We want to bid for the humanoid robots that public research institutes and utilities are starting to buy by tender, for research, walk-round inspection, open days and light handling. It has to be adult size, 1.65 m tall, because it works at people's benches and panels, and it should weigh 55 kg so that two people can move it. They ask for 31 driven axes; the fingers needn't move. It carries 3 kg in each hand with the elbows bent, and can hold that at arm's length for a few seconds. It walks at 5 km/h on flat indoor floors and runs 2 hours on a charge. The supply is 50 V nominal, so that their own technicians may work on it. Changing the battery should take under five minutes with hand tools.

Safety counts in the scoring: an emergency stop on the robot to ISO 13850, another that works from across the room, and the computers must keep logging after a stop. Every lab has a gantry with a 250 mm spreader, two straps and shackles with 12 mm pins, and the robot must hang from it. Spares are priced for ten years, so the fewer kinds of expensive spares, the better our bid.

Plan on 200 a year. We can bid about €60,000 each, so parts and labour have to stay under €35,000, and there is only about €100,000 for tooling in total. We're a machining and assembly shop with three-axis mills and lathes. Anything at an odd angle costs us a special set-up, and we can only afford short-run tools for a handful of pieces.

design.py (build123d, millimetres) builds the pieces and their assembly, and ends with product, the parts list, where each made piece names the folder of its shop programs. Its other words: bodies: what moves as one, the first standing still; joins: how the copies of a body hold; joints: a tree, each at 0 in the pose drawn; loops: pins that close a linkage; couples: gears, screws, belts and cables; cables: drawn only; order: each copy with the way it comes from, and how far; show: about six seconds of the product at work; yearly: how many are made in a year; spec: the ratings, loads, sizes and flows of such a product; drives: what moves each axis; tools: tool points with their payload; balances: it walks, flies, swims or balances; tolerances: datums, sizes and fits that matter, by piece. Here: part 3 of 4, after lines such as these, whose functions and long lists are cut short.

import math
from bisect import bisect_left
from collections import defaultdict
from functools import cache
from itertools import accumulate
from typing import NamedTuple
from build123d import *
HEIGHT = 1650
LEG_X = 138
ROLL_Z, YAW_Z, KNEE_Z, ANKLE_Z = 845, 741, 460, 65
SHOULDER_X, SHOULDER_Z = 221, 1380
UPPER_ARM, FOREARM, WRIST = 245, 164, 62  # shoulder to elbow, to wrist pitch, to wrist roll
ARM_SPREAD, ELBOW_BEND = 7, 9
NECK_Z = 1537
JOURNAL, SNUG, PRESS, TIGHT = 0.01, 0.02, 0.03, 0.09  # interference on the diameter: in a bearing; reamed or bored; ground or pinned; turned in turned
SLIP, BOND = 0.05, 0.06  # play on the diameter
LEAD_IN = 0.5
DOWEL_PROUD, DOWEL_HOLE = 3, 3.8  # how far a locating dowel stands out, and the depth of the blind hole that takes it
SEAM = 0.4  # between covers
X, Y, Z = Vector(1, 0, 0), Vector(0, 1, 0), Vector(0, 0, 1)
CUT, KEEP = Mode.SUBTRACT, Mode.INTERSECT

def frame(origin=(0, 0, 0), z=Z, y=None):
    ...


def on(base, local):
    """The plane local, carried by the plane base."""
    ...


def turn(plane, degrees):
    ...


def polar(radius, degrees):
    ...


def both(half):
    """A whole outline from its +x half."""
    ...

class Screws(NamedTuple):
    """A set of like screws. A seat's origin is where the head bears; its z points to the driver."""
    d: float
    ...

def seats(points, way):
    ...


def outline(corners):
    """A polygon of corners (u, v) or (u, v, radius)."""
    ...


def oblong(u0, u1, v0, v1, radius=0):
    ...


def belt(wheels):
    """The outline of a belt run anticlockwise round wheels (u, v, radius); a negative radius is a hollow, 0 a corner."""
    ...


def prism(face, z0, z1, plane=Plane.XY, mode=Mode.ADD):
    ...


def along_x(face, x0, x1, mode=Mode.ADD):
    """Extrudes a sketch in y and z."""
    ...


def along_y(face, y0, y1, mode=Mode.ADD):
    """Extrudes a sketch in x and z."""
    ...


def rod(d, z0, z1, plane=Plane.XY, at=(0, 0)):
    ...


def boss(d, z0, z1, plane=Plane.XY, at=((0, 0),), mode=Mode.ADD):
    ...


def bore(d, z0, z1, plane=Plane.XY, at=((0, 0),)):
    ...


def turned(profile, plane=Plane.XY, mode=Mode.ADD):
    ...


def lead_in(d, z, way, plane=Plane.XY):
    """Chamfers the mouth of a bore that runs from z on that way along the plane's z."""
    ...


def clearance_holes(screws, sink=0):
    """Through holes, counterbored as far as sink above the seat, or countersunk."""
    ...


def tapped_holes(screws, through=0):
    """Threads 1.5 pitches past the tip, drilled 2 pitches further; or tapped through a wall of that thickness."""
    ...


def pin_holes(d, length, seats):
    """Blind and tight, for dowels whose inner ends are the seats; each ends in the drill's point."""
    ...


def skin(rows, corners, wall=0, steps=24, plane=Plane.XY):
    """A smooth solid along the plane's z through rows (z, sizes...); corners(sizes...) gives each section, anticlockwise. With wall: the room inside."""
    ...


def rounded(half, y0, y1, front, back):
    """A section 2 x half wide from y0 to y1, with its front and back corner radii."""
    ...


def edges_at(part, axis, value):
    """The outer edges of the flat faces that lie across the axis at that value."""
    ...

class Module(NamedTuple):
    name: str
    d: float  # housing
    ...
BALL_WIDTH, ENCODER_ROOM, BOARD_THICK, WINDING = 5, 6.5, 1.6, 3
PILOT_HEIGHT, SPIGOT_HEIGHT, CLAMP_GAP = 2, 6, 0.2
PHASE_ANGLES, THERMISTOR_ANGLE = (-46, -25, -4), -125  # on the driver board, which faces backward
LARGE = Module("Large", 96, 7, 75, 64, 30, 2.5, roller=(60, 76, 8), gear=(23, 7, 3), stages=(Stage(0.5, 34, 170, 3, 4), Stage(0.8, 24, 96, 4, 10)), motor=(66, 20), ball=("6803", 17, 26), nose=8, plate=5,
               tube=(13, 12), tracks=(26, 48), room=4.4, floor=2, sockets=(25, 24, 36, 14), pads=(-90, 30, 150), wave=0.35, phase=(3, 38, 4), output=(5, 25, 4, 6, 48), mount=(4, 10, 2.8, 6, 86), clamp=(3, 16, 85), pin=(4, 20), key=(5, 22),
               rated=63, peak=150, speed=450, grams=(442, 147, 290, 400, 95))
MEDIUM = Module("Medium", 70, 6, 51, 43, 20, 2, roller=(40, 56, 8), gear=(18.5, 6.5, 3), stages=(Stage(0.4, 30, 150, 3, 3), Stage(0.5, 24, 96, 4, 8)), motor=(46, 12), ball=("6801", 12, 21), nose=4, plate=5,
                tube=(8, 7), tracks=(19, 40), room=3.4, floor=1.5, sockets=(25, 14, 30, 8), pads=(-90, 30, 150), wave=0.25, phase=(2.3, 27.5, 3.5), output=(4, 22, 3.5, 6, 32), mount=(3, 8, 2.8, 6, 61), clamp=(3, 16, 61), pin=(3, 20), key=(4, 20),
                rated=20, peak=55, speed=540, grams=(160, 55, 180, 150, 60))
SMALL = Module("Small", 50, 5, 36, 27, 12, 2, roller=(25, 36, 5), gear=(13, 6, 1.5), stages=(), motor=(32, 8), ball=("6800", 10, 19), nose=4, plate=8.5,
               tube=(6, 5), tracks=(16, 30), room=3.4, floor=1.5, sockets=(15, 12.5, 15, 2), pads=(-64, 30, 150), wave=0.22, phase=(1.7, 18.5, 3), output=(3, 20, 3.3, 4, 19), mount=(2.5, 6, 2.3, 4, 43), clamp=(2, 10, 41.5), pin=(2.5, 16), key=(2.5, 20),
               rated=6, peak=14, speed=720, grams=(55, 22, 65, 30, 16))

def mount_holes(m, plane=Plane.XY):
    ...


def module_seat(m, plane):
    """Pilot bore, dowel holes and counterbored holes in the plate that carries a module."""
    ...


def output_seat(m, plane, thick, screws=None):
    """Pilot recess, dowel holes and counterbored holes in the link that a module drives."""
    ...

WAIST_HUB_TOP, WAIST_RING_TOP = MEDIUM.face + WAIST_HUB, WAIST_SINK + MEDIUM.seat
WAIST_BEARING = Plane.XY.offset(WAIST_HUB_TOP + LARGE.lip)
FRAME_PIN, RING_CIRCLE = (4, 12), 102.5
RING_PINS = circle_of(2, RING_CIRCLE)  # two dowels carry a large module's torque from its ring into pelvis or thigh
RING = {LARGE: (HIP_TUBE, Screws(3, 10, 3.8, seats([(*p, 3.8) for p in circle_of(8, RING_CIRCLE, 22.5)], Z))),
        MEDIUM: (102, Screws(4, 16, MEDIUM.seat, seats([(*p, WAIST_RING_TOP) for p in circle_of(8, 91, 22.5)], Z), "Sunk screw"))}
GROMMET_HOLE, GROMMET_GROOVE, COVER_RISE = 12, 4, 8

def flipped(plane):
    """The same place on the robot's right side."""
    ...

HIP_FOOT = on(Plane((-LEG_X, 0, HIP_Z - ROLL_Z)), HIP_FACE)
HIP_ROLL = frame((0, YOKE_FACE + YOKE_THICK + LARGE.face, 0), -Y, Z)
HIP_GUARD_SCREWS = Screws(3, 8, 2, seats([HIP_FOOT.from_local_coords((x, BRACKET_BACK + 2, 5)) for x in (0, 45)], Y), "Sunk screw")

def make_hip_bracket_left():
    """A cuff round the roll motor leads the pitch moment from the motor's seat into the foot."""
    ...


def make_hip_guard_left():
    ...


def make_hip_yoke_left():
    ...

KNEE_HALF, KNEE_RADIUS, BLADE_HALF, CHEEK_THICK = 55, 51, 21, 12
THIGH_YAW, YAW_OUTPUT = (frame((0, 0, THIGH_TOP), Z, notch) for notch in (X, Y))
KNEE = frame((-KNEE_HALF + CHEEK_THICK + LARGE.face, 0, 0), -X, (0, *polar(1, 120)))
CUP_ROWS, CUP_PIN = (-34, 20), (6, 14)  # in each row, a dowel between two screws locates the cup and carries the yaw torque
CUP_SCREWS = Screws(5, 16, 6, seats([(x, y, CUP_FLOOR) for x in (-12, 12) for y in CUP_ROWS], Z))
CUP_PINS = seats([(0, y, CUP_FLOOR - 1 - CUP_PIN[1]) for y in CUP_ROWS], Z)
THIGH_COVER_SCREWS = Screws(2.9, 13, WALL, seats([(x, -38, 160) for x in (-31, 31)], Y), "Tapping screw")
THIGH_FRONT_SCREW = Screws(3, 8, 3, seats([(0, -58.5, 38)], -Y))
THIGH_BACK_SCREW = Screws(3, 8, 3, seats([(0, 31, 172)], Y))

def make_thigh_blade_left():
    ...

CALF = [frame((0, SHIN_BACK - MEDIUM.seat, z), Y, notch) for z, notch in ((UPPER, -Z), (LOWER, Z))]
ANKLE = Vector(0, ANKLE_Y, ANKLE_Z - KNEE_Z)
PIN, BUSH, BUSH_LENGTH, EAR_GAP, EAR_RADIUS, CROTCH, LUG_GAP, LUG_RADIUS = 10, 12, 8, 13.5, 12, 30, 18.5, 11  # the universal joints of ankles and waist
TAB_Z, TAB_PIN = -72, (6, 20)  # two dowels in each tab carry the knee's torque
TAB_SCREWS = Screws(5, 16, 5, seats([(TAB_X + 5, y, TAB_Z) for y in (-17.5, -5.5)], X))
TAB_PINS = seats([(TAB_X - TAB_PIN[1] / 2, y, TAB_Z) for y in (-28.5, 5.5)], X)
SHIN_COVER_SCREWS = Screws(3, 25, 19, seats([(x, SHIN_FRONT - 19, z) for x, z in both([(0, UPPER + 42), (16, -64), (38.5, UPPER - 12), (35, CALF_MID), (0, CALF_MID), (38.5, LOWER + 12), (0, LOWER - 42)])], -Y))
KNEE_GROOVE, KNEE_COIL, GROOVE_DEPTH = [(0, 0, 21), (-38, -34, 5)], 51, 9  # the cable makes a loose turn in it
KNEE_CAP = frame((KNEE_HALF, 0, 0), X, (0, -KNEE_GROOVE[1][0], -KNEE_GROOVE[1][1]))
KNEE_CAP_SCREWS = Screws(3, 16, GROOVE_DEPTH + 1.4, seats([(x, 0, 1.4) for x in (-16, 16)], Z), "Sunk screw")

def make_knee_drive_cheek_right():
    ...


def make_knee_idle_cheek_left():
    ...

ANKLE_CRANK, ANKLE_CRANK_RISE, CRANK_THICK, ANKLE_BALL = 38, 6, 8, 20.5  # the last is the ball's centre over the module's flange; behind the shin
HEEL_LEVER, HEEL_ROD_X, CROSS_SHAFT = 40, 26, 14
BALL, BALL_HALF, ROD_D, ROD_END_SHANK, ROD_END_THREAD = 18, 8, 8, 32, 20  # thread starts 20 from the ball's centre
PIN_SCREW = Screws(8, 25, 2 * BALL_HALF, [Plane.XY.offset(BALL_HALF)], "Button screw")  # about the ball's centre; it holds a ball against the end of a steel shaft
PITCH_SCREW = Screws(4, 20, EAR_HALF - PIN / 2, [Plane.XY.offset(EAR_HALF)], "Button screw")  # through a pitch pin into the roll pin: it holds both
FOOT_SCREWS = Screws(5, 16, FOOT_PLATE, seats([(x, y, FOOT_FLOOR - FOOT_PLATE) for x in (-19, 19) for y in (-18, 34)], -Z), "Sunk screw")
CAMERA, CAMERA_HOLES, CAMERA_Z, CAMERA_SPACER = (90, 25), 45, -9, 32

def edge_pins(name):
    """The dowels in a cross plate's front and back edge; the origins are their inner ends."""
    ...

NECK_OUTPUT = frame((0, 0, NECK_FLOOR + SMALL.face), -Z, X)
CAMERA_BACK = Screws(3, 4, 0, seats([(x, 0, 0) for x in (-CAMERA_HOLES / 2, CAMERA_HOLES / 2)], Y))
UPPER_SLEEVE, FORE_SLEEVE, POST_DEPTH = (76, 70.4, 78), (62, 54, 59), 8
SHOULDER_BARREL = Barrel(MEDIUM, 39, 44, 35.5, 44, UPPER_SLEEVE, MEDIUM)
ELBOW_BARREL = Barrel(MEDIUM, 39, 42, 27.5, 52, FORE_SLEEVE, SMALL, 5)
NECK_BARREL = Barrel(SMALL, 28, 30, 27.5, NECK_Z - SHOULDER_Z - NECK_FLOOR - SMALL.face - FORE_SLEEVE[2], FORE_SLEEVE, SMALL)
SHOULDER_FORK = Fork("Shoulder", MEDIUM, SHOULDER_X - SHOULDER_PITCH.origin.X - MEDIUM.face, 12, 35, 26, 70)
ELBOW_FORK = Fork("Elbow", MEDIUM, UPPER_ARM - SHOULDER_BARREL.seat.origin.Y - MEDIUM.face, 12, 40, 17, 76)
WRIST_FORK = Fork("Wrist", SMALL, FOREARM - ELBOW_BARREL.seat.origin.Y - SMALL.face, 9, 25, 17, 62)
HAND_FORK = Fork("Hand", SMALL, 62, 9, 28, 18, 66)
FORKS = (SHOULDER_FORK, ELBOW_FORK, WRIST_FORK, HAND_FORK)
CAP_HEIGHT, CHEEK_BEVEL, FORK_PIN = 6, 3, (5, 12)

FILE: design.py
@cache
def make_fork(f):
    """Base and drive cheek in one."""
    with BuildPart() as fork:
        prism(f.cheek(), *f.drive)
        chamfer([e for e in edges_at(fork, Axis.Z, f.drive[1]) if e.center().Y < f.reach - 0.1], CHEEK_BEVEL)
        with BuildPart(mode=Mode.PRIVATE) as base:
            along_y(f.plan(), f.reach - f.base, f.reach)
            prism(oblong(-50, 50, 0, 200), f.idle[1], f.drive[0], mode=KEEP)
        add(base.part)
        output_seat(f.m, f.module, 10)
        output_seat(f.m, f.previous, f.base)
        bore(f.m.tube[0] + 1, 0, 30, f.previous)
        tapped_holes(f.screws)
        pin_holes(*FORK_PIN, f.pins)
        if f.m is MEDIUM:
            tapped_holes(f.cap_screws.moved(f.drive_cap), f.drive[1] - f.drive[0])
    return fork.part


@cache
def make_idle_cheek(f):
    m = f.m
    with BuildPart() as cheek:
        prism(f.cheek(), *f.idle)
        chamfer([e for e in edges_at(cheek, Axis.Z, f.idle[0]) if e.center().Y < f.reach - 0.1], CHEEK_BEVEL)
        bore(m.ball_seat, f.idle[1] - BALL_WIDTH, f.idle[1])
        lead_in(m.ball_seat, f.idle[1], -1)
        bore(m.ball[2] - 3, *f.idle)
        if f is not HAND_FORK:
            bore(GROMMET_HOLE, *f.idle, at=[(0, f.port)])
        tapped_holes(f.cap_screws.moved(f.idle_cap), f.idle[1] - f.idle[0])
        clearance_holes(f.screws, 6)
        for seat in f.pins:
            bore(FORK_PIN[0] + SNUG, 0, FORK_PIN[1] - DOWEL_PROUD + DOWEL_HOLE, seat)
    return cheek.part


@cache
def make_cheek_cap(f):
    """Hides the screws on one side and the cable on the other."""
    shape = lambda inset: belt([(0, 0, f.radius - CHEEK_BEVEL - inset), (0, f.port - 3, 13 - inset)])
    with BuildPart() as cap:
        loft([shape(0), Plane.XY.offset(CAP_HEIGHT) * shape(4)])
        loft([shape(2.2), Plane.XY.offset(CAP_HEIGHT - 1.4) * shape(5)], mode=CUT)
        add([rod(7, -CAP_HEIGHT, -1, s) for s in f.cap_screws.seats])
        clearance_holes(f.cap_screws)
    return cap.part


@cache
def make_cheek_grommet():
    """Origin under its flange."""
    outside, length = GROMMET_HOLE + 0.1, SHOULDER_FORK.idle[1] - SHOULDER_FORK.idle[0]
    with BuildPart() as rubber:
        turned([(9, 0.8, 0.4), (13.5, 0.8), (13.5, 0), (outside, 0), (outside, -length, 0.5), (9, -length, 0.4)])
    return rubber.part


def fairing(f, side, swing):
    """Fills a fork between its cheeks; side is half of its outline about the joint, swing the diameter that the next link sweeps."""
    with BuildPart(mode=Mode.PRIVATE) as room:
        along_y(f.plan(2.2), 0, f.reach)
        prism(outline(both([(x - 2.2, y, *r) for x, y, *r in side])), f.idle[1] + 2, f.drive[0] - 2, mode=KEEP)
    with BuildPart(mode=Mode.PRIVATE) as cover:
        along_y(f.plan(), 0, f.reach - f.base - 0.2)
        prism(outline(both(side)), f.idle[1], f.drive[0] - 0.1, mode=KEEP)
        add(room.part, mode=CUT)
        bore(swing, -50, 50)
        if f is not HAND_FORK:
            prism(oblong(-5, 5, 0, f.port + 9, 3), -50, 0, mode=CUT)  # cable way
    return cover.part


@cache
def make_elbow_fairing():
    return fairing(ELBOW_FORK, [(7.5, 36), (16, 56, 30), (21, 76, 25), (41, 100), (41, 110)], 102)


@cache
def make_wrist_cuff():
    with BuildPart() as cuff:
        add(fairing(HAND_FORK, [(36, 20), (36, 60)], 63))
        along_x(oblong(29, 34, -12, 12, 2.4), -40, 40, CUT)  # vents
    return cuff.part


@cache
def make_barrel(b):
    """Holds one module, and plugs into the sleeve of the next."""
    m, end, post = b.m, b.m.width / 2, b.sleeve[1] - SLIP
    seat = Plane.XY.offset(end - m.face)
    with BuildPart() as barrel:
        prism(belt([(0, 0, b.radius), (b.half, b.flat, 0), (-b.half, b.flat, 0)]), -end, end - 1)
        boss(post, -b.sleeve_top - POST_DEPTH, -b.flat, Plane.XZ)
        prism(oblong(-50, 50, -50, 80), -end, end - 1, mode=KEEP)
        for k in range(b.flutes):
            bore(21, -end, end, at=both([polar(b.radius + 9.9, -12 * k)]))
        bore(m.d + 0.5, m.back - 1, 0, seat)
        module_seat(m, seat)
        bore(post - 12, -b.sleeve_top - POST_DEPTH, -m.d / 2 - 3, Plane.XZ)
        prism(oblong(-5.5, 5.5, 0, 80), -end, 15 - end, mode=CUT)  # cable way
        tapped_holes(b.screws.moved(b.seat), 8)
    return barrel.part


def make_shoulder_barrel():
    return make_barrel(SHOULDER_BARREL)


def make_elbow_barrel():
    return make_barrel(ELBOW_BARREL)


def make_neck_barrel():
    return make_barrel(NECK_BARREL)


def sleeve_profile(b):
    (outside, inside, length), m = b.sleeve, b.following
    return [(m.pilot + SLIP, m.seat, 0.3), (outside, m.seat, 1), (outside, -length, LEAD_IN), (inside, -length, LEAD_IN), (inside, 0), (m.pilot + SLIP, 0, LEAD_IN)]


def sleeve(b):
    with BuildPart() as cup:
        turned(sleeve_profile(b))
        mount_holes(b.following)
        clearance_holes(b.screws)
    return cup.part


@cache
def make_upper_arm_sleeve():
    return sleeve(SHOULDER_BARREL)


@cache
def make_forearm_sleeve():
    return sleeve(ELBOW_BARREL)


def make_neck_sleeve():
    return make_forearm_sleeve()


@cache
def make_neck_cover():
    """A skirt on the neck's sleeve, in whose frame it is drawn; it ends under the sleeve's screws."""
    top, hem, inside = -51, -21, FORE_SLEEVE[0] + 0.3
    with BuildPart() as cover:
        turned([(inside, top), (66, top, 0.8), (70, top + 16), (80, hem), (76, hem), (66.5, top + 16), (inside, top + 10)])
    return cover.part


WRIST_HALF = 27
WRIST_ROLL = frame((0, WRIST, 0), -X, -Y)  # in the wrist link, whose z is the pitch axis


@cache
def make_wrist_link_left():
    r, seat = WRIST_HALF, WRIST_FORK.module
    with BuildPart() as link:
        prism(oblong(-r, r, -r, WRIST + 2 * r, r - 0.5), -r, r)
        along_x(oblong(-2 * r, WRIST + r, -r, r, r - 0.5), -r, r, KEEP)
        for module in (seat, on(WRIST_ROLL, seat)):
            bore(SMALL.d + 0.5, SMALL.back - 1, 0, module)
            module_seat(SMALL, module)
        prism(oblong(-6, 6, 0, WRIST - 10, 5.5), -r, 6, mode=CUT)  # cable way
        along_x(oblong(10, WRIST, -6, 6, 5.5), -6, r, CUT)
        for z in (-13.5, -4.5, 4.5, 13.5):  # grooves in front
            along_x(oblong(2, 30, z - 2.2, z + 2.2, 2.1), -r, 0.8 - r, CUT)
    return link.part


# ---- Hand: origin on the wrist's flange; the palm faces -x and the thumb points forward ----
CUFF, STEM = (44, 14), (20, 18)
HAND_SCREWS = SMALL.output_screws._replace(length=10)
PALM_ROWS = [(-102, 11, -37, 35, 9, 9), (-90, 13.5, -40, 38, 11, 11), (-66, 17, -38, 36, 14, 14), (-38, 19.5, -30, 28, 18, 18), (-CUFF[1], 21, -21.5, 21.5, 20.5, 20.5)]
PALM_HOLLOW = [(-88, 9, -34, 33, 8, 8), (-66, 12.5, -33, 32, 11, 11), (-36, 15, -25, 23, 14, 14)]  # its powder leaves by the stem's bore
FINGERS = [(-29.5, 90, 9.3), (-10, 98, 9.4), (9.5, 92, 9.2), (28, 76, 8.4)]  # y, length, radius
FINGER_CURL = 50
HAND_FLANGE_PROFILE = [(0, SMALL.face + PILOT_HEIGHT), (SMALL.hub, SMALL.face + PILOT_HEIGHT, LEAD_IN), (SMALL.hub, SMALL.face), (CUFF[0], SMALL.face, 1), (CUFF[0], SMALL.face - CUFF[1], LEAD_IN),
                       (STEM[0], SMALL.face - CUFF[1]), (STEM[0], SMALL.face - CUFF[1] - STEM[1], 1), (0, SMALL.face - CUFF[1] - STEM[1])]


@cache
def make_hand_flange():  # its stem is inside the hand
    """Stands in for a small module's output flange."""
    with BuildPart() as flange:
        turned(HAND_FLANGE_PROFILE)
        tapped_holes(HAND_SCREWS)
    return flange.part


def digit(points, root, tip):
    """A finger along a smooth line, tapering to a round end."""
    path = Edge.make_spline([Vector(p) for p in points])
    shank = 1 - tip / path.length
    rings = [(shank * k / 7, root + (tip - root) * k / 7) for k in range(8)] + [(shank + (1 - shank) * s, tip * math.sqrt(1 - s * s)) for s in (0.45, 0.78, 0.96)]
    return Solid.make_loft([Wire.make_circle(radius, frame(path @ t, path % t, Y - (path % t) * (path % t).Y)) for t, radius in rings])


@cache
def make_hand_left():
    with BuildPart() as hand:
        add(skin(PALM_ROWS, rounded, 0, 8))
        for y, length, radius in FINGERS:
            bend = length / math.radians(FINGER_CURL)
            add(digit([(1 - bend + polar(bend, a)[0], y, -88 - polar(bend, a)[1]) for a in (0, FINGER_CURL / 3, FINGER_CURL / 1.5, FINGER_CURL)], radius, radius - 1.8))
        add(digit([(-2, -10, -36), (-15, -38, -64), (-26, -52, -98), (-28, -53, -130)], 14, 8.5))
        bore(STEM[0] + 0.3, -CUFF[1] - STEM[1] - 4, 0)
        add(skin(PALM_HOLLOW, rounded, 0, 4), mode=CUT)
    return hand.part


# ---- Head: origin on the neck's pitch axis ----
HEAD_TOP, HEAD_SEAM, HEAD_SHEET = HEIGHT - NECK_Z, 68, 3
HEAD_FLOOR = WRIST_FORK.reach
HEAD_ROWS = [  # y, half width, bottom, top, lower and upper corner radius
    (-77, 64, 22, HEAD_TOP - 11, 16, 12), (-72, 73, 14, HEAD_TOP - 4, 20, 15), (-56, 80, 9, HEAD_TOP, 24, 17), (-16, 81, 13, HEAD_TOP, 24, 17),
    (44, 81, 28, HEAD_TOP, 18, 17), (72, 78, 32, HEAD_TOP - 2, 18, 17), (87, 65, 40, HEAD_TOP - 10, 14, 14)]
NECK_FORK = frame((0, 0, 0), -X, Z)
HEAD_CAMERA = Plane((0, -47, HEAD_FLOOR + HEAD_SHEET + CAMERA[1] / 2))
CAMERA_BRACKET = (56, 8, 5)  # width, thickness, height over the camera's middle
CAMERA_FOOT = Screws(3, 8, HEAD_SHEET, seats([(x, CAMERA_BRACKET[1] / 2, -CAMERA[1] / 2 - HEAD_SHEET) for x in (-12, 12)], -Z))
HEAD_CAMERA_SCREWS = Screws(3, 12, CAMERA_BRACKET[1], [s.offset(CAMERA_BRACKET[1]) for s in CAMERA_BACK.seats])
HEAD_PLATE_SCREWS = SMALL.output_screws._replace(length=8).moved(on(NECK_FORK, WRIST_FORK.previous))
CROWN_SCREWS = Screws(2.9, 13, HEAD_SHEET, seats([(x, y, HEAD_FLOOR) for x, y in both([(57, -26), (42, 56)])], -Z), "Tapping screw")
CHIN_SCREWS, NAPE_SCREWS = (Screws(3, 8, 5, seats([(x, y, HEAD_FLOOR - 5) for x in (-57, 57)], -Z)) for y in (-42, 44))


@cache
def make_head_plate():
    with BuildPart() as plate:
        prism(outline(both([(24, -68, 4), (64, -50, 8), (64, 50, 8), (46, 63, 8)])), HEAD_FLOOR, HEAD_FLOOR + HEAD_SHEET)
        bore(7, 0, 60)
        for x in (-36, 36):
            prism(oblong(x - 14, x + 14, -34, 36, 8), 0, 60, mode=CUT)
        clearance_holes(CROWN_SCREWS)
        clearance_holes(CAMERA_FOOT.moved(HEAD_CAMERA))
        for screws in (HEAD_PLATE_SCREWS, CHIN_SCREWS, NAPE_SCREWS):
            tapped_holes(screws, HEAD_SHEET)
    return plate.part

@cache
def make_camera_bracket():
    """Origin as the camera's."""
    width, thick, top = CAMERA_BRACKET
    with BuildPart() as bracket:
        along_y(outline(both([(width / 2, -CAMERA[1] / 2), (width / 2, top, 4)])), 0, thick)
        clearance_holes(HEAD_CAMERA_SCREWS)
        tapped_holes(CAMERA_FOOT)
    return bracket.part


@cache
def head_shell():
    rows, across = [(-y, *sizes) for y, *sizes in reversed(HEAD_ROWS)], oblong(-100, 100, 0, 130)
    with BuildPart() as room:
        add(skin(rows, rounded, 2, 18, Plane.XZ))
        along_y(across, HEAD_ROWS[0][0] + 2.5, HEAD_ROWS[-1][0] - 2.5, KEEP)
        add([rod(8, -70, -HEAD_SHEET, s) for s in CROWN_SCREWS.seats] + [rod(10, -5, 50, s) for s in CHIN_SCREWS.seats + NAPE_SCREWS.seats], mode=CUT)
    with BuildPart() as shell:
        add(skin(rows, rounded, 0, 18, Plane.XZ))
        add(room.part, mode=CUT)
        prism(oblong(-43, 43, -35, 37, 8), 0, 40, mode=CUT)
    return shell.part


def visor_zone(grow, mode):
    along_y(outline(both([(64 + grow, 35 - grow, 16), (75 + grow, 64, 30), (75 + grow, 96 + grow, 6)])), -90, -49 + grow, mode)


def jaw_outline(shift):
    return outline([(-100, 0), (-30 + shift, 0), (6 + shift, 40, 20), (8 + shift, HEAD_SEAM - 1.5), (-100, HEAD_SEAM - 1.5)])


@cache
def make_head_crown():
    with BuildPart() as crown:
        add(head_shell())
        with BuildPart(mode=Mode.PRIVATE) as upper:
            prism(oblong(-100, 100, -100, 100), HEAD_SEAM, 130)
            add([rod(9, -70, 0, s) for s in CROWN_SCREWS.seats])
        add(upper.part, mode=KEEP)
        visor_zone(0.1, CUT)
        add([rod(2.3, -16, 0, s) for s in CROWN_SCREWS.seats], mode=CUT)
    return crown.part


@cache
def make_head_chin():
    with BuildPart() as chin:
        add(head_shell())
        along_x(jaw_outline(0), -100, 100, KEEP)
        visor_zone(SEAM, CUT)
        add([rod(9, -70, 0, s) for s in CROWN_SCREWS.seats], mode=CUT)
        clearance_holes(CHIN_SCREWS, 40)
    return chin.part


@cache
def make_head_nape():
    with BuildPart() as nape:
        add(head_shell())
        prism(oblong(-100, 100, -100, 100), 0, HEAD_SEAM - SEAM, mode=KEEP)
        along_x(jaw_outline(SEAM), -100, 100, CUT)
        along_y(oblong(-100, 100, 60, 100), -100, 8 + SEAM, CUT)
        add([rod(9, -70, 0, s) for s in CROWN_SCREWS.seats], mode=CUT)
        clearance_holes(NAPE_SCREWS, 40)
    return nape.part


@cache
def make_visor():
    with BuildPart() as visor:
        add(head_shell())
        visor_zone(0, KEEP)
        along_y(oblong(-80, 80, 0, HEAD_TOP), HEAD_ROWS[0][0] + 9.5, 0, CUT)  # its ends are blunt inside the head
        along_y(oblong(-CAMERA[0] / 2, CAMERA[0] / 2, HEAD_CAMERA.origin.Z - 14, HEAD_CAMERA.origin.Z + 8, 8), -90, HEAD_ROWS[0][0] + 0.8, CUT)  # the camera's window
    return visor.part


# ---- Mirrored pieces ----
def mirrored(piece):
    with BuildPart() as other:
        mirror(piece, Plane.YZ)
    return other.part


def make_hip_bracket_right():
    return mirrored(make_hip_bracket_left())


def make_hip_guard_right():
    return mirrored(make_hip_guard_left())


def make_hip_yoke_right():
    return mirrored(make_hip_yoke_left())


def make_thigh_blade_right():
    return mirrored(make_thigh_blade_left())


def make_knee_drive_cheek_left():
    return mirrored(make_knee_drive_cheek_right())


def make_knee_idle_cheek_right():
    return mirrored(make_knee_idle_cheek_left())


def make_wrist_link_right():
    return mirrored(make_wrist_link_left())


def make_hand_right():
    return mirrored(make_hand_left())


# ---- Layout: where each copy lies, what it moves with, how it is held and when it goes in ----
PLACES, BODIES, SCREW_KINDS = defaultdict(list), defaultdict(list), {}
JOINS, JOINTS, COUPLES, DRIVES, LOOPS, CABLES, TOOLS, ORDER = [], [], [], [], [], [], [], []
SIDES = ((1, "left"), (-1, "right"))
PORTS, BODIES["pelvis"] = {}, []
# Within the limbs the wires of supply and CAN have no sleeve: they lie side by side in the bends, and each bends and twists by itself, on 3.8 to 4.6 times its own diameter (2.7 in the leg, 2 in calf and arm, 1.4 in the wrist).
LEG_CABLE, CALF_CABLE, ARM_CABLE, WRIST_CABLE, CONDUIT, BEND = 4, 3, 2.5, 2, 10, 3.05  # height of the room that they take in a bend
CONDUIT_LOOP = (135, 122)  # y of the leg conduits behind the waist and behind the pelvis: slack to turn and bow at once


def numbers(v):
    return [round(c, 5) + 0 for c in v]


class Bench:
    """A group that is built aside. Places are given for the left side, in the frame base; side -1 mirrors them."""

    def __init__(self, name, base=Plane.XY, side=1):
        self.name, self.base, self.side, self.steps = name, base, side, []

    def sub(self, name, base=Plane.XY):
        return Bench(name, on(self.base, base), self.side)

    def inline(self, base=Plane.XY, side=None):
        """The same group, worked on in another frame or on the other side."""
        bench = Bench(self.name, on(self.base, base), side or self.side)
        bench.steps = self.steps
        return bench

    def unmirrored(self):
        """The same group, for what is alike on both sides."""
        bench = Bench(self.name, self.world(Plane.XY))
        bench.steps = self.steps
        return bench

    def world(self, plane):
        plane = on(self.base, plane)
        return plane if self.side > 0 else flipped(plane)

    def point(self, p):
        return numbers(self.world(Plane(p)).origin)

    def way(self, v):
        return numbers(self.world(frame(z=v)).z_dir)

    def handed(self, piece):
        return f"{piece} {'left' if self.side > 0 else 'right'}"

    def copy(self, piece, body, plane=Plane.XY):
        PLACES[piece].append(self.world(plane).location)
        BODIES[body].append(name := f"{piece}-{len(PLACES[piece])}")
        return name

    def step(self, copies, way=None, travel=0):
        self.steps.append({"put": copies, **({"from": self.way(way), "travel": travel} if way is not None else {})})

    def put(self, piece, body, plane=Plane.XY, way=None, travel=0, **joins):
        self.step([name := self.copy(piece, body, plane)], way, travel)
        JOINS.extend([name, other, how] for how, other in joins.items())
        return name

    def screw(self, screws, body):
        piece, ways = f"{screws.kind} {'ST' if screws.kind == 'Tapping screw' else 'M'}{screws.d:g}x{screws.length:g}", defaultdict(list)
        SCREW_KINDS[piece] = (screws.kind, screws.d, screws.length)
        for seat in screws.seats:
            ways[tuple(numbers(seat.z_dir))].append(self.copy(piece, body, seat))
        for way, copies in ways.items():
            self.step(copies, way, screws.length + 25)
        return [name for copies in ways.values() for name in copies]

    def fit(self, group, way=None, travel=0):
        self.steps.append({"group": group.name, "steps": group.steps})
        self.step(["@" + group.name], way, travel)

    def hinge(self, name, parent, child, at, axis, limits=None):
        """Mirrored joints take the same angle for mirrored moves."""
        JOINTS.append({"name": name, "type": "hinge", "on": parent, "moves": child, "at": self.point(at), "axis": [c * self.side + 0 for c in self.way(axis)], **({"range": list(limits)} if limits else {})})

    def run(self, body, *corners, plane=Plane.XY):
        """Corners of a cable's way that move with a body."""
        return [(body, Vector(self.point(plane.from_local_coords(Vector(p))))) for p in corners]


def cable(d, *runs):
    """Straight from corner to corner, with a bend of three diameters' radius at each."""
    corners = [corner for run in runs for corner in run]
    ways = [(b - a).normalized() for (_, a), (_, b) in zip(corners, corners[1:])]
    through = [(*corners[0], ways[0])]
    for (body, at), come, go in zip(corners[1:], ways, ways[1:]):
        reach = BEND * d * math.tan(math.radians(come.get_angle(go)) / 2)
        through += [(body, at - come * reach, come), (body, at + go * reach, go)]
    through.append((*corners[-1], ways[-1]))
    kept = [p for k, p in enumerate(through) if k == 0 or (p[1] - through[k - 1][1]).length > 0.3]
    CABLES.append({"d": d, "finish": "black rubber", "through": [[body, numbers(at), numbers(way)] for body, at, way in kept]})


def pair(d, *runs, apart):
    """Plus and minus, side by side."""
    for way in (1, -1):
        cable(d, [(body, at + apart * way * (d / 2 + 0.1)) for run in runs for body, at in run])


class Ports(NamedTuple):
    """The ways by which cables leave a module's two sockets."""
    m: Module
    bench: Bench
    case: str
    output: str

    def rim(p, across=0):
        return p.bench.run(p.case, (across, p.m.socket - 1, p.m.lead))

    def tube(p, d, across=0):
        """From the inner socket through the cable tube to the output's face."""
        m = p.m
        z, wide = m.lead - (m.room - d) / 2 + 0.1, 2.2 * (m is LARGE)
        return p.bench.run(p.case, (across, m.plug - m.sockets[1], z), (across, wide, z)) + p.bench.run(p.output, (across, 0, m.face))

    def spigot(p, d):
        """From the inner socket toward the cap's spigot."""
        z = p.m.lead + (p.m.room - d) / 2 - 0.1
        return p.bench.run(p.case, (0, p.m.plug - p.m.sockets[1], z), (0, 2.2 if d == LEG_CABLE else -d / 2, z))


def drive(joint, m, motor, gain=1, pace=1, **more):
    DRIVES.append({"joint": joint, "by": motor, "rated": round(m.rated * gain), "peak": round(m.peak * gain), "speed": round(m.speed * pace, -1), "brake": False, **more})


def rod_drives(name, motors, crank_arm, pitch_lever, roll_lever):
    # Both motors push for either axis, and a tenth is lost in the rods. Each axis names one of them, with the ratings of the upright pose
    for axis, other, motor, lever in zip(("pitch", "roll"), ("roll", "pitch"), motors, (pitch_lever, roll_lever)):
        drive(f"{name} {axis}", MEDIUM, motor, 2 * 0.9 * lever / crank_arm, crank_arm / lever, **{"with": f"{name} {other}"})


def joint_module(bench, m, name, plane, case, output, limits=None, axis=None, output_plane=None, case_moves=False, floating=False):
    """Builds a module as a group, with its hinge, its rotor's hinge and its drive. Gives the group and its named copies. floating: with spacers for its output bearing."""
    whole, rotor, size = bench.sub(name + " module", plane), name + " rotor", m.name + " "
    group = whole.unmirrored()
    turned_by = on(Plane(bench.world(plane).location.inverse()), bench.world(output_plane or plane))
    rear, made = (-Z, m.width + 10), {}

    def put(piece, body, at=Plane.XY, way=rear, bench=group, **joins):
        made[piece] = bench.put(size + piece, body, at, *way, **{how: made[other] for how, other in joins.items()})

    def bearing(piece, z, turning, way=rear, bench=group):
        rings = [bench.copy(size + piece + part, body, Plane.XY.offset(z)) for part, body in ((" outer", case), (" inner", turning))]
        bench.step(rings, *way)
        return rings

    put("housing", case, way=())
    if floating:
        put("outer spacer", case)
    else:
        outer, race = bearing("output bearing", 0, output)
        JOINS.append([outer, made["housing"], "press"])
    put("lip seal", case, way=(Z, 10), press="housing")
    put("output flange", output, turned_by, (Z, 25))
    JOINS.append([made["output flange"], group.put(size + "inner spacer", output, Plane.XY, *rear) if floating else race, "press"])
    put("cable tube", output, way=(-Z, m.width + 20), press="output flange")
    for x, y in m.pin_places:
        put("reducer pin", case, Plane((x, y, DOWEL_PROUD - m.pin[1])), (Z, 25), press="housing")
    reducer = [group.copy(size + "reducer case", case), carrier := group.copy(size + "reducer output", output, turned_by)]
    if not m.stages:
        reducer.append(sun := group.copy(size + "reducer input", rotor))
    group.step(reducer, *rear)
    group.screw(m.clamp_screws, case)
    put("output pin", output, on(turned_by, Plane((*m.key_places[0], m.face + DOWEL_PROUD - m.key[1]))), (Z, 25), press="output flange")
    put("stator", case, glue="housing")
    put("wave spring", case)

    spindle = group.sub(name + " spindle")  # pressed together on the bench; it slides in
    put("rotor shaft", rotor, way=(), bench=spindle)
    put("tube bush", rotor, way=(-Z, 10), bench=spindle, press="rotor shaft")
    put("rotor", rotor, way=(-Z, 35), bench=spindle, glue="rotor shaft")
    back, front = bearing("ball bearing", m.ball_back, rotor, (-Z, 15), spindle), bearing("ball bearing", m.ball_front - BALL_WIDTH, rotor, (Z, 25), spindle)
    if m.stages:
        sun = spindle.put(size + "reducer input", rotor, Plane.XY, Z, 15)
    group.fit(spindle, *rear)
    plate = group.sub(name + " rear plate")
    put("bearing plate", case, way=(), bench=plate, press="housing")
    JOINS.append([plate.put("Plate pin", case, m.plate_pin, m.plate_pin.z_dir, 10), made["bearing plate"], "press"])
    group.fit(plate, -Z, 25)
    put("motor encoder ring", rotor, glue="rotor shaft")
    put("output encoder ring", output, glue="cable tube")
    put("driver board", case, board := frame((0, 0, m.board), -Z, Y))
    put("end cap", case)
    group.screw(m.cap_screws, case)
    JOINS.extend([[sun, made["rotor shaft"], "press" if m.stages else "glue"], [back[0], made["bearing plate"], "glue"],
                  [front[1], made["rotor shaft"], "press"], [back[1], made["rotor shaft"], "press"]])
    axis = axis if axis is not None else plane.z_dir
    bench.hinge(name, *((output, case) if case_moves else (case, output)), plane.origin, axis, limits)
    bench.hinge(rotor, case, rotor, plane.from_local_coords((0, 0, m.stack_front)), axis)
    COUPLES.append({"follows": rotor, "drive": name, "ratio": m.ratio * (-1 if m is SMALL else 1) * (-1 if case_moves else 1), "between": [sun, carrier], "unit": True})
    made["motor"], PORTS[name] = [made["stator"], made["rotor"]], Ports(m, whole, case, output)
    for d, angle in (*((m.phase[0], angle) for angle in PHASE_ANGLES), (1.2, THERMISTOR_ANGLE)):
        cable(d, [(case, group.world(board).from_local_coords((*polar(m.phase[1], angle), z))) for z in (m.board - m.motor_back, 0)])
    if limits:
        drive(name, m, made["motor"])
    return whole, made


def mount(bench, m, group, plane, body):
    """A module goes against its seat from behind, and is screwed from the front."""
    bench.fit(group, -plane.z_dir, m.width + 10)
    bench.screw(m.mount_screws.moved(plane), body)


def ringed(bench, m, group, plane, body):
    """A module with its mounting ring drops into its bore from the front."""
    plate = group.put(m.name + " mounting ring", body, Plane.XY, Z, 20)
    group.screw(m.mount_screws, body)
    for place in RING_PINS * (m is LARGE):
        group.put("Frame pin", body, Plane((*place, m.seat - FRAME_PIN[1])), Z, 15, press=plate)
    bench.fit(group, plane.z_dir, m.width + 30)
    if m is MEDIUM:
        waist_bearing(bench.inline(plane))
    bench.screw(RING[m][1].moved(plane), body)


def waist_bearing(bench):
    hub, turned_by = bench.sub("waist hub"), turn(Plane.XY, -90)
    piece = hub.put("Waist hub", "waist", turned_by)
    hub.put("Frame pin", "waist", on(turned_by, Plane((*MEDIUM.key_places[1], WAIST_HUB_TOP + DOWEL_PROUD - FRAME_PIN[1]))), Z, 15, press=piece)
    outer, inner = (hub.copy("Large output bearing " + part, body, WAIST_BEARING) for part, body in (("outer", "pelvis"), ("inner", "waist")))
    hub.step([outer, inner], Z, 15)
    JOINS.extend([[inner, piece, "press"], [outer, "Medium mounting ring-1", "press"]])
    bench.fit(hub, Z, 20)
    bench.put("Waist clamp ring", "pelvis", Plane.XY, Z, 10)


def grommets(bench, piece, body, at, y):
    """A left and a right one, in the wall whose outer face lies at y."""
    outward = Y * math.copysign(1, y)
    for x, z in both([at]):
        bench.put(piece, body, frame((x, y, z), outward), outward, 10)


def pitch_pins(bench, centre, body):
    for way in (X, -X):
        bench.put("Pitch pin", body, frame(centre, way), way, 25)
        bench.screw(PITCH_SCREW.moved(frame(centre, way)), body)


def bushes(bench, centre, body, piece, axis, gap):
    for way in (axis, -axis):
        bench.put("Bush", body, frame(Vector(centre) + way * gap, way), -way, BUSH_LENGTH + 1, press=piece)


def rod_group(bench, name, piece, top, bottom, crank_body, other_body):
    """A push rod with its two rod ends; top and bottom are the balls' planes."""
    group, down = bench.sub(name), (bottom.origin - top.origin).normalized()
    group.put(piece, name, frame(top.origin, down))
    for ball, way, body in ((top, down, crank_body), (bottom, -down, other_body)):
        group.put("Lock nut", name, frame(ball.origin + way * ROD_END_SHANK, way), -way, 25)
        across = ball.z_dir - way * ball.z_dir.dot(way)
        group.step([group.copy("Rod end", name, frame(ball.origin, across, way)), group.copy("Rod end ball", body, ball)], -way, 20)
    JOINTS.append({"name": name, "type": "ball", "on": crank_body, "moves": name, "at": bench.point(top.origin), "axis": bench.way(top.z_dir)})
    LOOPS.append({"type": "ball", "between": [name, other_body], "at": bench.point(bottom.origin), "axis": bench.way(bottom.z_dir)})
    return group


def crank_group(bench, piece, body, plane, ball):
    """A crank with its pin and the ball's seat."""
    group = bench.sub(body + " arm")
    group.put("Crank pin", body, ball, -ball.z_dir, 40, press=group.put(piece, body, plane.offset(MEDIUM.face)))
    group.put("Ball seat", body, ball, ball.z_dir, 30)
    return group


def lower_leg(bench, side):
    shin, foot, cross = (f"{side} {part}" for part in ("shin", "foot", "ankle cross"))
    leg = bench.sub(side + " lower leg")
    bone, motors, pins = leg.put("Shin", shin), [], []
    bushes(leg, ANKLE, shin, bone, X, EAR_GAP)
    for seat in TAB_PINS + [flipped(s) for s in TAB_PINS]:
        leg.put("Tab pin", shin, seat, seat.z_dir, TAB_PIN[1], press=bone)
    for calf, name, out in zip(CALF, ("outer", "inner"), (1, -1)):
        arm = f"{side} {name} crank"
        x, rise = polar(1, ANKLE_CRANK_RISE)
        crank_plane = frame(calf.origin, Y, (out * x, 0, rise))
        group, made = joint_module(leg, MEDIUM, arm, calf, shin, arm, output_plane=crank_plane)
        mount(leg, MEDIUM, group, calf, shin)
        ball = frame(crank_plane.from_local_coords((0, ANKLE_CRANK, MEDIUM.face + ANKLE_BALL)), Y)
        leg.fit(crank_group(leg, "Ankle crank", arm, crank_plane, ball), Y, 20)
        leg.screw(MEDIUM.output_screws.moved(crank_plane), arm)
        motors.append(made["motor"])
        pins.append((arm, ball, frame(ANKLE + (out * HEEL_ROD_X, HEEL_LEVER, 0), out * X)))
    leg.put("Shin cover", shin, Plane.XY, -Y, 40)
    leg.screw(SHIN_COVER_SCREWS, shin)

    shoe = leg.sub(side + " foot", Plane(ANKLE)).unmirrored()
    block = shoe.put("Ankle block", foot)
    bushes(shoe, (0, 0, 0), foot, block, Y, LUG_GAP)
    shoe.put("Heel shaft", foot, frame((0, HEEL_LEVER, 0), X), X, 50, press=block)
    shoe.put("Cross", cross, Plane.XY, Z, 30)
    shoe.put("Roll pin", cross, frame(z=-Y), -Y, 60)
    plate = shoe.put("Foot plate", foot, Plane.XY, -Z, 20)
    shoe.screw(FOOT_SCREWS, foot)
    sole = shoe.put("Sole", foot, Plane.XY, -Z, 20, glue=plate)
    shoe.put("Shoe", foot, Plane.XY, Z, 90, glue=sole)
    leg.fit(shoe, -Z, 40)
    pitch_pins(leg, ANKLE, cross)
    leg.hinge(side + " ankle pitch", shin, cross, ANKLE, X, (-58, 42))
    leg.hinge(side + " ankle roll", cross, foot, ANKLE, Y, (-20, 20))
    for (arm, top, bottom), piece in zip(pins, ("Long ankle rod", "Short ankle rod")):
        leg.fit(rod_group(leg, arm.replace("crank", "rod"), piece, top, bottom, arm, foot), Y, 50)
        leg.put("Pin nut", arm, top.offset(BALL_HALF), Y, 20)
        leg.screw(PIN_SCREW.moved(bottom), foot)
    rod_drives(side + " ankle", motors, polar(ANKLE_CRANK, ANKLE_CRANK_RISE)[0], HEEL_LEVER, HEEL_ROD_X)
    return leg


def leg(robot, side):
    hip, yoke, thigh, shin = (f"{side} {part}" for part in ("hip", "yoke", "thigh", "shin"))
    at_roll, at_knee = robot.inline(Plane((LEG_X, 0, ROLL_Z))), robot.sub(side + " leg", Plane((LEG_X, 0, KNEE_Z)))
    at_roll.put(robot.handed("Hip bracket"), hip, Plane.XY, HIP_FOOT.z_dir, 40)
    at_roll.screw(LARGE.output_screws.moved(turn(HIP_FOOT, 30).offset(-LARGE.face)), hip)
    mount(at_roll, LARGE, joint_module(at_roll, LARGE, side + " hip roll", HIP_ROLL, hip, yoke, (-20, 90))[0], HIP_ROLL, hip)
    at_roll.put(robot.handed("Hip guard"), hip, Plane.XY, Y, 100)
    at_roll.screw(HIP_GUARD_SCREWS, hip)

    blade = at_knee.put(robot.handed("Thigh blade"), thigh)
    for seat in CUP_PINS:
        at_knee.put("Cup pin", thigh, seat, Z, CUP_PIN[1], press=blade)
    at_knee.put("Thigh cup", thigh, Plane.XY, Z, 20)
    at_knee.screw(CUP_SCREWS, thigh)
    ringed(at_knee, LARGE, joint_module(at_knee, LARGE, side + " hip yaw", THIGH_YAW, thigh, yoke, (-60, 60), None, YAW_OUTPUT, True)[0], THIGH_YAW, thigh)
    upright = frame(KNEE.origin, -X, Z)
    mount(at_knee, LARGE, joint_module(at_knee, LARGE, side + " knee", KNEE, thigh, shin, (0, 135), X, upright)[0], KNEE, thigh)
    at_knee.put("Thigh back cover", thigh, Plane.XY, Y, 110)
    at_knee.screw(THIGH_BACK_SCREW, thigh)
    at_knee.put("Thigh front cover", thigh, Plane.XY, -Y, 80)
    at_knee.screw(THIGH_FRONT_SCREW, thigh)
    at_knee.screw(THIGH_COVER_SCREWS, thigh)
    at_knee.put(robot.handed("Knee drive cheek"), shin, Plane.XY, -X, 30)
    at_knee.screw(LARGE.output_screws.moved(upright), shin)
    at_knee.fit(lower_leg(at_knee, side), X, 120)
    at_knee.screw(TAB_SCREWS._replace(seats=[flipped(s) for s in TAB_SCREWS.seats]), shin)
    idle_bearing(at_knee, LARGE, KNEE, thigh, robot.handed("Knee idle cheek"), Plane.XY, shin)
    at_knee.screw(TAB_SCREWS, shin)
    at_knee.put("Knee cap", shin, KNEE_CAP, X, 20)
    at_knee.screw(KNEE_CAP_SCREWS.moved(KNEE_CAP), shin)
    at_knee.put(robot.handed("Hip yoke"), yoke, Plane((0, 0, ROLL_Z - KNEE_Z)), Z, 20)
    at_knee.screw(LARGE.output_screws.moved(YAW_OUTPUT), yoke)
    robot.fit(at_knee, -Y, 130)
    at_roll.screw(LARGE.output_screws.moved(HIP_ROLL), yoke)

    pitch, roll, yaw, knee, outer, inner = (PORTS[f"{side} {name}"] for name in ("hip pitch", "hip roll", "hip yaw", "knee", "outer crank", "inner crank"))
    cable(LEG_CABLE, pitch.tube(LEG_CABLE), at_roll.run(hip, (0, 0, 22), plane=HIP_FOOT), at_roll.run(hip, (3, 30, 60)), roll.rim())
    cable(LEG_CABLE, roll.spigot(LEG_CABLE), at_roll.run(yoke, (0, 60, 0), (0, 60, -46), (0, 0, -86)), yaw.tube(LEG_CABLE)[::-1])
    cable(LEG_CABLE, yaw.rim(), at_knee.run(thigh, (40.5, 0, 150), (10, -24, 118), (10, -32, 66), (KNEE.origin.X - LARGE.lead, -26, 45)), knee.rim())
    front = CALF[0].origin.Y + MEDIUM.back - 2
    coil = [(x, y, 1 - GROOVE_DEPTH / 2) for x, y in ((0, 0), (0, 18.5), (-13.2, 18.5), (-22.5, 9.2), (-22.5, -9.2), (0, -31.7))]
    cable(CALF_CABLE, knee.spigot(CALF_CABLE), at_knee.run(shin, *coil, plane=KNEE_CAP),
          at_knee.run(shin, (KNEE_HALF - 4.5, -44, -39.5), (26, -44, -39.5), (26, -44, -70), (18, front, -84), (14, front, -162), (8, front + 5.7, -177)), inner.rim(-8))
    z = MEDIUM.lead - 0.3
    cable(CALF_CABLE, inner.bench.run(shin, (0, -MEDIUM.sockets[1], z), (0, 17, z), (8, 29, z - 2), (8, 40, z - 2)), outer.rim(-8))


def idle_bearing(bench, m, plane, case, piece, cheek_plane, body):
    """The bearing is pressed into its cheek on the bench, by its outer ring. Both then slide onto the cap's spigot, so that no press force goes through balls or module."""
    group, seat = bench.sub(body + " idle cheek"), plane.offset(m.back - SPIGOT_HEIGHT)
    cheek = group.put(piece, body, cheek_plane)
    outer, inner = group.copy(m.name + " ball bearing outer", body, seat), group.copy(m.name + " ball bearing inner", case, seat)
    group.step([outer, inner], plane.z_dir, 15)
    JOINS.append([outer, cheek, "press"])
    bench.fit(group, -plane.z_dir, 30)
    return cheek


def stacked_joint(bench, b, f, piece, sleeve_piece, names, bodies, limits, axis, fork_plane, next_output):
    """A barrel with its module, and under it the sleeve with the next one. The bench's frame is the barrel's. Gives the sleeve."""
    parent, own, child = bodies
    bench.put(piece, own)
    seat = f.module
    group = joint_module(bench, b.m, names[0], seat, own, parent, limits[0], axis, on(fork_plane, seat), names[0] != "neck pitch")[0]
    mount(bench, b.m, group, seat, own)
    cup = bench.sub(names[1] + " sleeve", b.seat)
    outer = cup.put(sleeve_piece, own)
    mount(cup, b.following, joint_module(cup, b.following, names[1], Plane.XY, own, child, limits[1], None, on(Plane(b.seat.location.inverse()), next_output), names[1] == "neck yaw")[0], Plane.XY, own)
    bench.fit(cup, Y, 20)
    bench.screw(b.screws.moved(b.seat), own)
    return outer


def close_fork(bench, f, plane, body, case, name=None, fairing=None):
    """Screws the drive cheek to the output, and adds idle bearing, idle cheek and caps."""
    name, outward = name or f.name, plane.z_dir
    bench.screw(f.m.output_screws.moved(on(plane, f.module)), body)
    for seat in f.pins:
        bench.put("Fork pin", body, on(plane, seat), -outward, 15, press=f"{name} fork-{len(PLACES[name + ' fork'])}")
    filler = fairing and bench.put(fairing, body, plane, -outward, 90)
    cheek = idle_bearing(bench, f.m, on(plane, f.module), case, name + " idle cheek", plane, body)
    bench.screw(f.screws.moved(plane), body)
    if f is not HAND_FORK:  # the hand has no cable
        bench.put("Cheek grommet", body, on(plane, frame((0, f.port, f.idle[0]), -Z, Y)), -outward, 10, press=cheek)
    for side in (f.idle_cap, f.drive_cap) if f.m is MEDIUM else (f.idle_cap,):
        bench.put(name + " cheek cap", body, cap := on(plane, side), cap.z_dir, 10)
        bench.screw(f.cap_screws.moved(cap), body)
    if filler:  # it comes off with the idle cheek
        JOINS.append([filler, cheek, "glue"])


def arm(robot, side):
    shoulder, upper, elbow, fore, wrist, link, hand = (f"{side} {part}" for part in ("shoulder", "upper arm", "elbow", "forearm", "wrist", "wrist link", "hand"))
    top = Plane((SHOULDER_X, 0, SHOULDER_Z))
    upper_frame = Plane(top.location * Rot(0, -ARM_SPREAD, 0))
    elbow_frame = upper_frame.offset(-UPPER_ARM)
    fore_frame = Plane(elbow_frame.location * Rot(-ELBOW_BEND, 0, 0))
    within = lambda outer, inner: on(Plane(outer.location.inverse()), inner)

    fork_plane, barrel_plane = on(top, frame(z=-Y, y=-X)), on(upper_frame, frame(z=-Y, y=-Z))
    robot.put("Shoulder fork", shoulder, fork_plane, X, 20)
    fork_planes = [fork_plane]
    robot.screw(MEDIUM.output_screws.moved(on(fork_plane, SHOULDER_FORK.previous)), shoulder)
    group = robot.sub(upper, barrel_plane)
    stacked_joint(group, SHOULDER_BARREL, SHOULDER_FORK, "Shoulder barrel", "Upper arm sleeve", (side + " shoulder roll", side + " arm yaw"), (shoulder, upper, elbow),
                  ((-10 - ARM_SPREAD, 160 - ARM_SPREAD), (-90, 90)), Z, within(barrel_plane, fork_plane), on(frame((0, UPPER_ARM, 0), X, -Y), ELBOW_FORK.previous))
    robot.fit(group, Y, 90)
    close_fork(robot, SHOULDER_FORK, fork_plane, shoulder, upper)

    fork_plane, barrel_plane = on(elbow_frame, frame(z=-X, y=Z)), on(fore_frame, frame(z=-X, y=-Z))
    robot.put("Elbow fork", elbow, fork_plane, -fork_plane.y_dir, 20)
    fork_planes.append(fork_plane)
    robot.screw(MEDIUM.output_screws.moved(on(fork_plane, ELBOW_FORK.previous)), elbow)
    group = robot.sub(fore, barrel_plane)
    stacked_joint(group, ELBOW_BARREL, ELBOW_FORK, "Elbow barrel", "Forearm sleeve", (side + " elbow", side + " forearm twist"), (elbow, fore, wrist),
                  ((-ELBOW_BEND, 130 - ELBOW_BEND), (-90, 90)), Z, within(barrel_plane, fork_plane), on(frame((0, FOREARM, 0), Z, -Y), WRIST_FORK.previous))
    robot.fit(group, -fork_plane.z_dir, 90)
    close_fork(robot, ELBOW_FORK, fork_plane, elbow, fore, fairing="Elbow fairing")

    fork_plane, link_plane = (on(fore_frame.offset(-FOREARM), frame(z=-X, y=up)) for up in (Z, -Z))
    robot.put("Wrist fork", wrist, fork_plane, -fork_plane.y_dir, 20)
    fork_planes.append(fork_plane)
    robot.screw(SMALL.output_screws.moved(on(fork_plane, WRIST_FORK.previous)), wrist)
    group, seat = robot.sub(link, link_plane), WRIST_FORK.module
    group.put(robot.handed("Wrist link"), link)
    pitch_group = joint_module(group, SMALL, side + " wrist pitch", seat, link, wrist, (-60, 60), case_moves=True)[0]
    mount(group, SMALL, pitch_group, seat, link)
    roll_group = joint_module(group, SMALL, side + " wrist roll", on(WRIST_ROLL, seat), link, hand, (-60, 60))[0]
    mount(group, SMALL, roll_group, on(WRIST_ROLL, seat), link)
    robot.fit(group, -fork_plane.z_dir, 80)
    close_fork(robot, WRIST_FORK, fork_plane, wrist, link)

    fork_plane, palm = on(link_plane, turn(WRIST_ROLL, 180)), fore_frame.offset(-FOREARM - WRIST - HAND_FORK.reach)
    group, flange_plane = robot.sub(hand), on(fork_plane, HAND_FORK.previous)
    group.put("Hand fork", hand, fork_plane)
    flange = group.put("Hand flange", hand, flange_plane, -palm.z_dir, 10)
    group.screw(HAND_SCREWS.moved(flange_plane), hand)
    group.put(robot.handed("Hand"), hand, palm, -palm.z_dir, 30, glue=flange)
    robot.fit(group, fork_plane.z_dir, 80)
    close_fork(robot, HAND_FORK, fork_plane, hand, link, fairing="Wrist cuff")
    TOOLS.append({"on": group.steps[-1]["put"][0], "at": robot.point(palm.from_local_coords((-20, 0, -75))), "payload_kg": 3})

    def over_cheek(f, plane, body, before, after, d):
        """From a module's tube through the fork's base and idle cheek, under the cheek's cap and into the next module's spigot."""
        z, port = f.idle[0] - CAP_HEIGHT + 1.6 + d / 2, f.port
        coil = [(x, y, z) for x, y in ((0, 28), (17, 14), (17, -17), (-17, -17), (-17, 0))] * (f.m is MEDIUM)  # a loose turn that winds and unwinds
        cable(d, before.tube(d), robot.run(body, (0, port if f.reach < 100 else 80, 0), *[(0, port, -25)] * (f.reach > 100), (0, port, z), *coil, (-d / 2 if coil else 0, 0, z), plane=plane), after.spigot(d)[::-1])

    pitch, roll, yaw, bend, twist, nod, wave = (PORTS[f"{side} {name}"] for name in ("shoulder pitch", "shoulder roll", "arm yaw", "elbow", "forearm twist", "wrist pitch", "wrist roll"))
    for f, plane, body, before, after, d in zip(FORKS, fork_planes, (shoulder, elbow, wrist), (pitch, yaw, twist), (roll, bend, nod), (ARM_CABLE, ARM_CABLE, WRIST_CABLE)):
        over_cheek(f, plane, body, before, after, d)
    cable(ARM_CABLE, roll.rim(), yaw.rim())
    cable(WRIST_CABLE, bend.rim(), bend.bench.run(fore, (0, 38, MEDIUM.lead)), twist.bench.run(fore, (0, SMALL.socket, SMALL.back - 8)), twist.rim())
    z = WRIST_FORK.module.origin.Z + SMALL.lead
    cable(WRIST_CABLE, nod.rim(), robot.run(link, (0, WRIST / 2, z), (0, WRIST / 2, 0), (-z, WRIST / 2, 0), plane=link_plane), wave.rim())


def pinned(bench, piece, edges, plane, pins=Plane.XY):
    """A cross plate of the frame, with its dowels."""
    plate = bench.put(piece, "torso", plane)
    for seat in edge_pins(edges):
        bench.put("Frame pin", "torso", on(pins, seat), seat.z_dir, 15, press=plate)


def neck_and_head(torso):
    top = Plane((0, 0, NECK_Z - SHOULDER_Z))
    group, barrel_plane, fork_plane = torso.sub("neck unit"), on(top, frame(z=-X, y=-Z)), on(top, NECK_FORK)
    neck = group.sub("neck", barrel_plane)
    stem = stacked_joint(neck, NECK_BARREL, WRIST_FORK, "Neck barrel", "Neck sleeve", ("neck pitch", "neck yaw"), ("head", "neck", "torso"), ((-30, 30), (-60, 60)), Z, turn(Plane.XY, 180),
                         frame(NECK_BARREL.seat.origin, Y, -Z))
    neck.put("Neck cover", "neck", NECK_BARREL.seat, Y, 70, glue=stem)
    pinned(group, "Neck plate", "neck", Plane.XY)
    group.fit(neck, Z, 20)
    group.screw(SMALL.output_screws.moved(NECK_OUTPUT), "torso")
    head = group.sub("head", top)
    head.put("Head plate", "head")
    head.put("Neck fork", "head", NECK_FORK, -Z, 20)
    head.screw(HEAD_PLATE_SCREWS, "head")
    head.put("Camera bracket", "head", HEAD_CAMERA, Z, 20)
    head.screw(CAMERA_FOOT.moved(HEAD_CAMERA), "head")
    head.put("Depth camera", "head", HEAD_CAMERA, Z, 20)
    head.screw(HEAD_CAMERA_SCREWS.moved(HEAD_CAMERA), "head")
    crown = head.put("Head crown", "head", Plane.XY, Z, 70)
    head.screw(CROWN_SCREWS, "head")
    group.fit(head, -X, 120)
    close_fork(group, WRIST_FORK, fork_plane, "head", "neck", "Neck")
    for cover, screws, way in (("Head chin", CHIN_SCREWS, -Z), ("Head nape", NAPE_SCREWS, Y)):
        group.put(cover, "head", top, -Y if way.Z else way, 110)
        group.screw(screws.moved(top), "head")
    group.put("Visor", "head", top, -Y, 40, glue=crown)
    return group
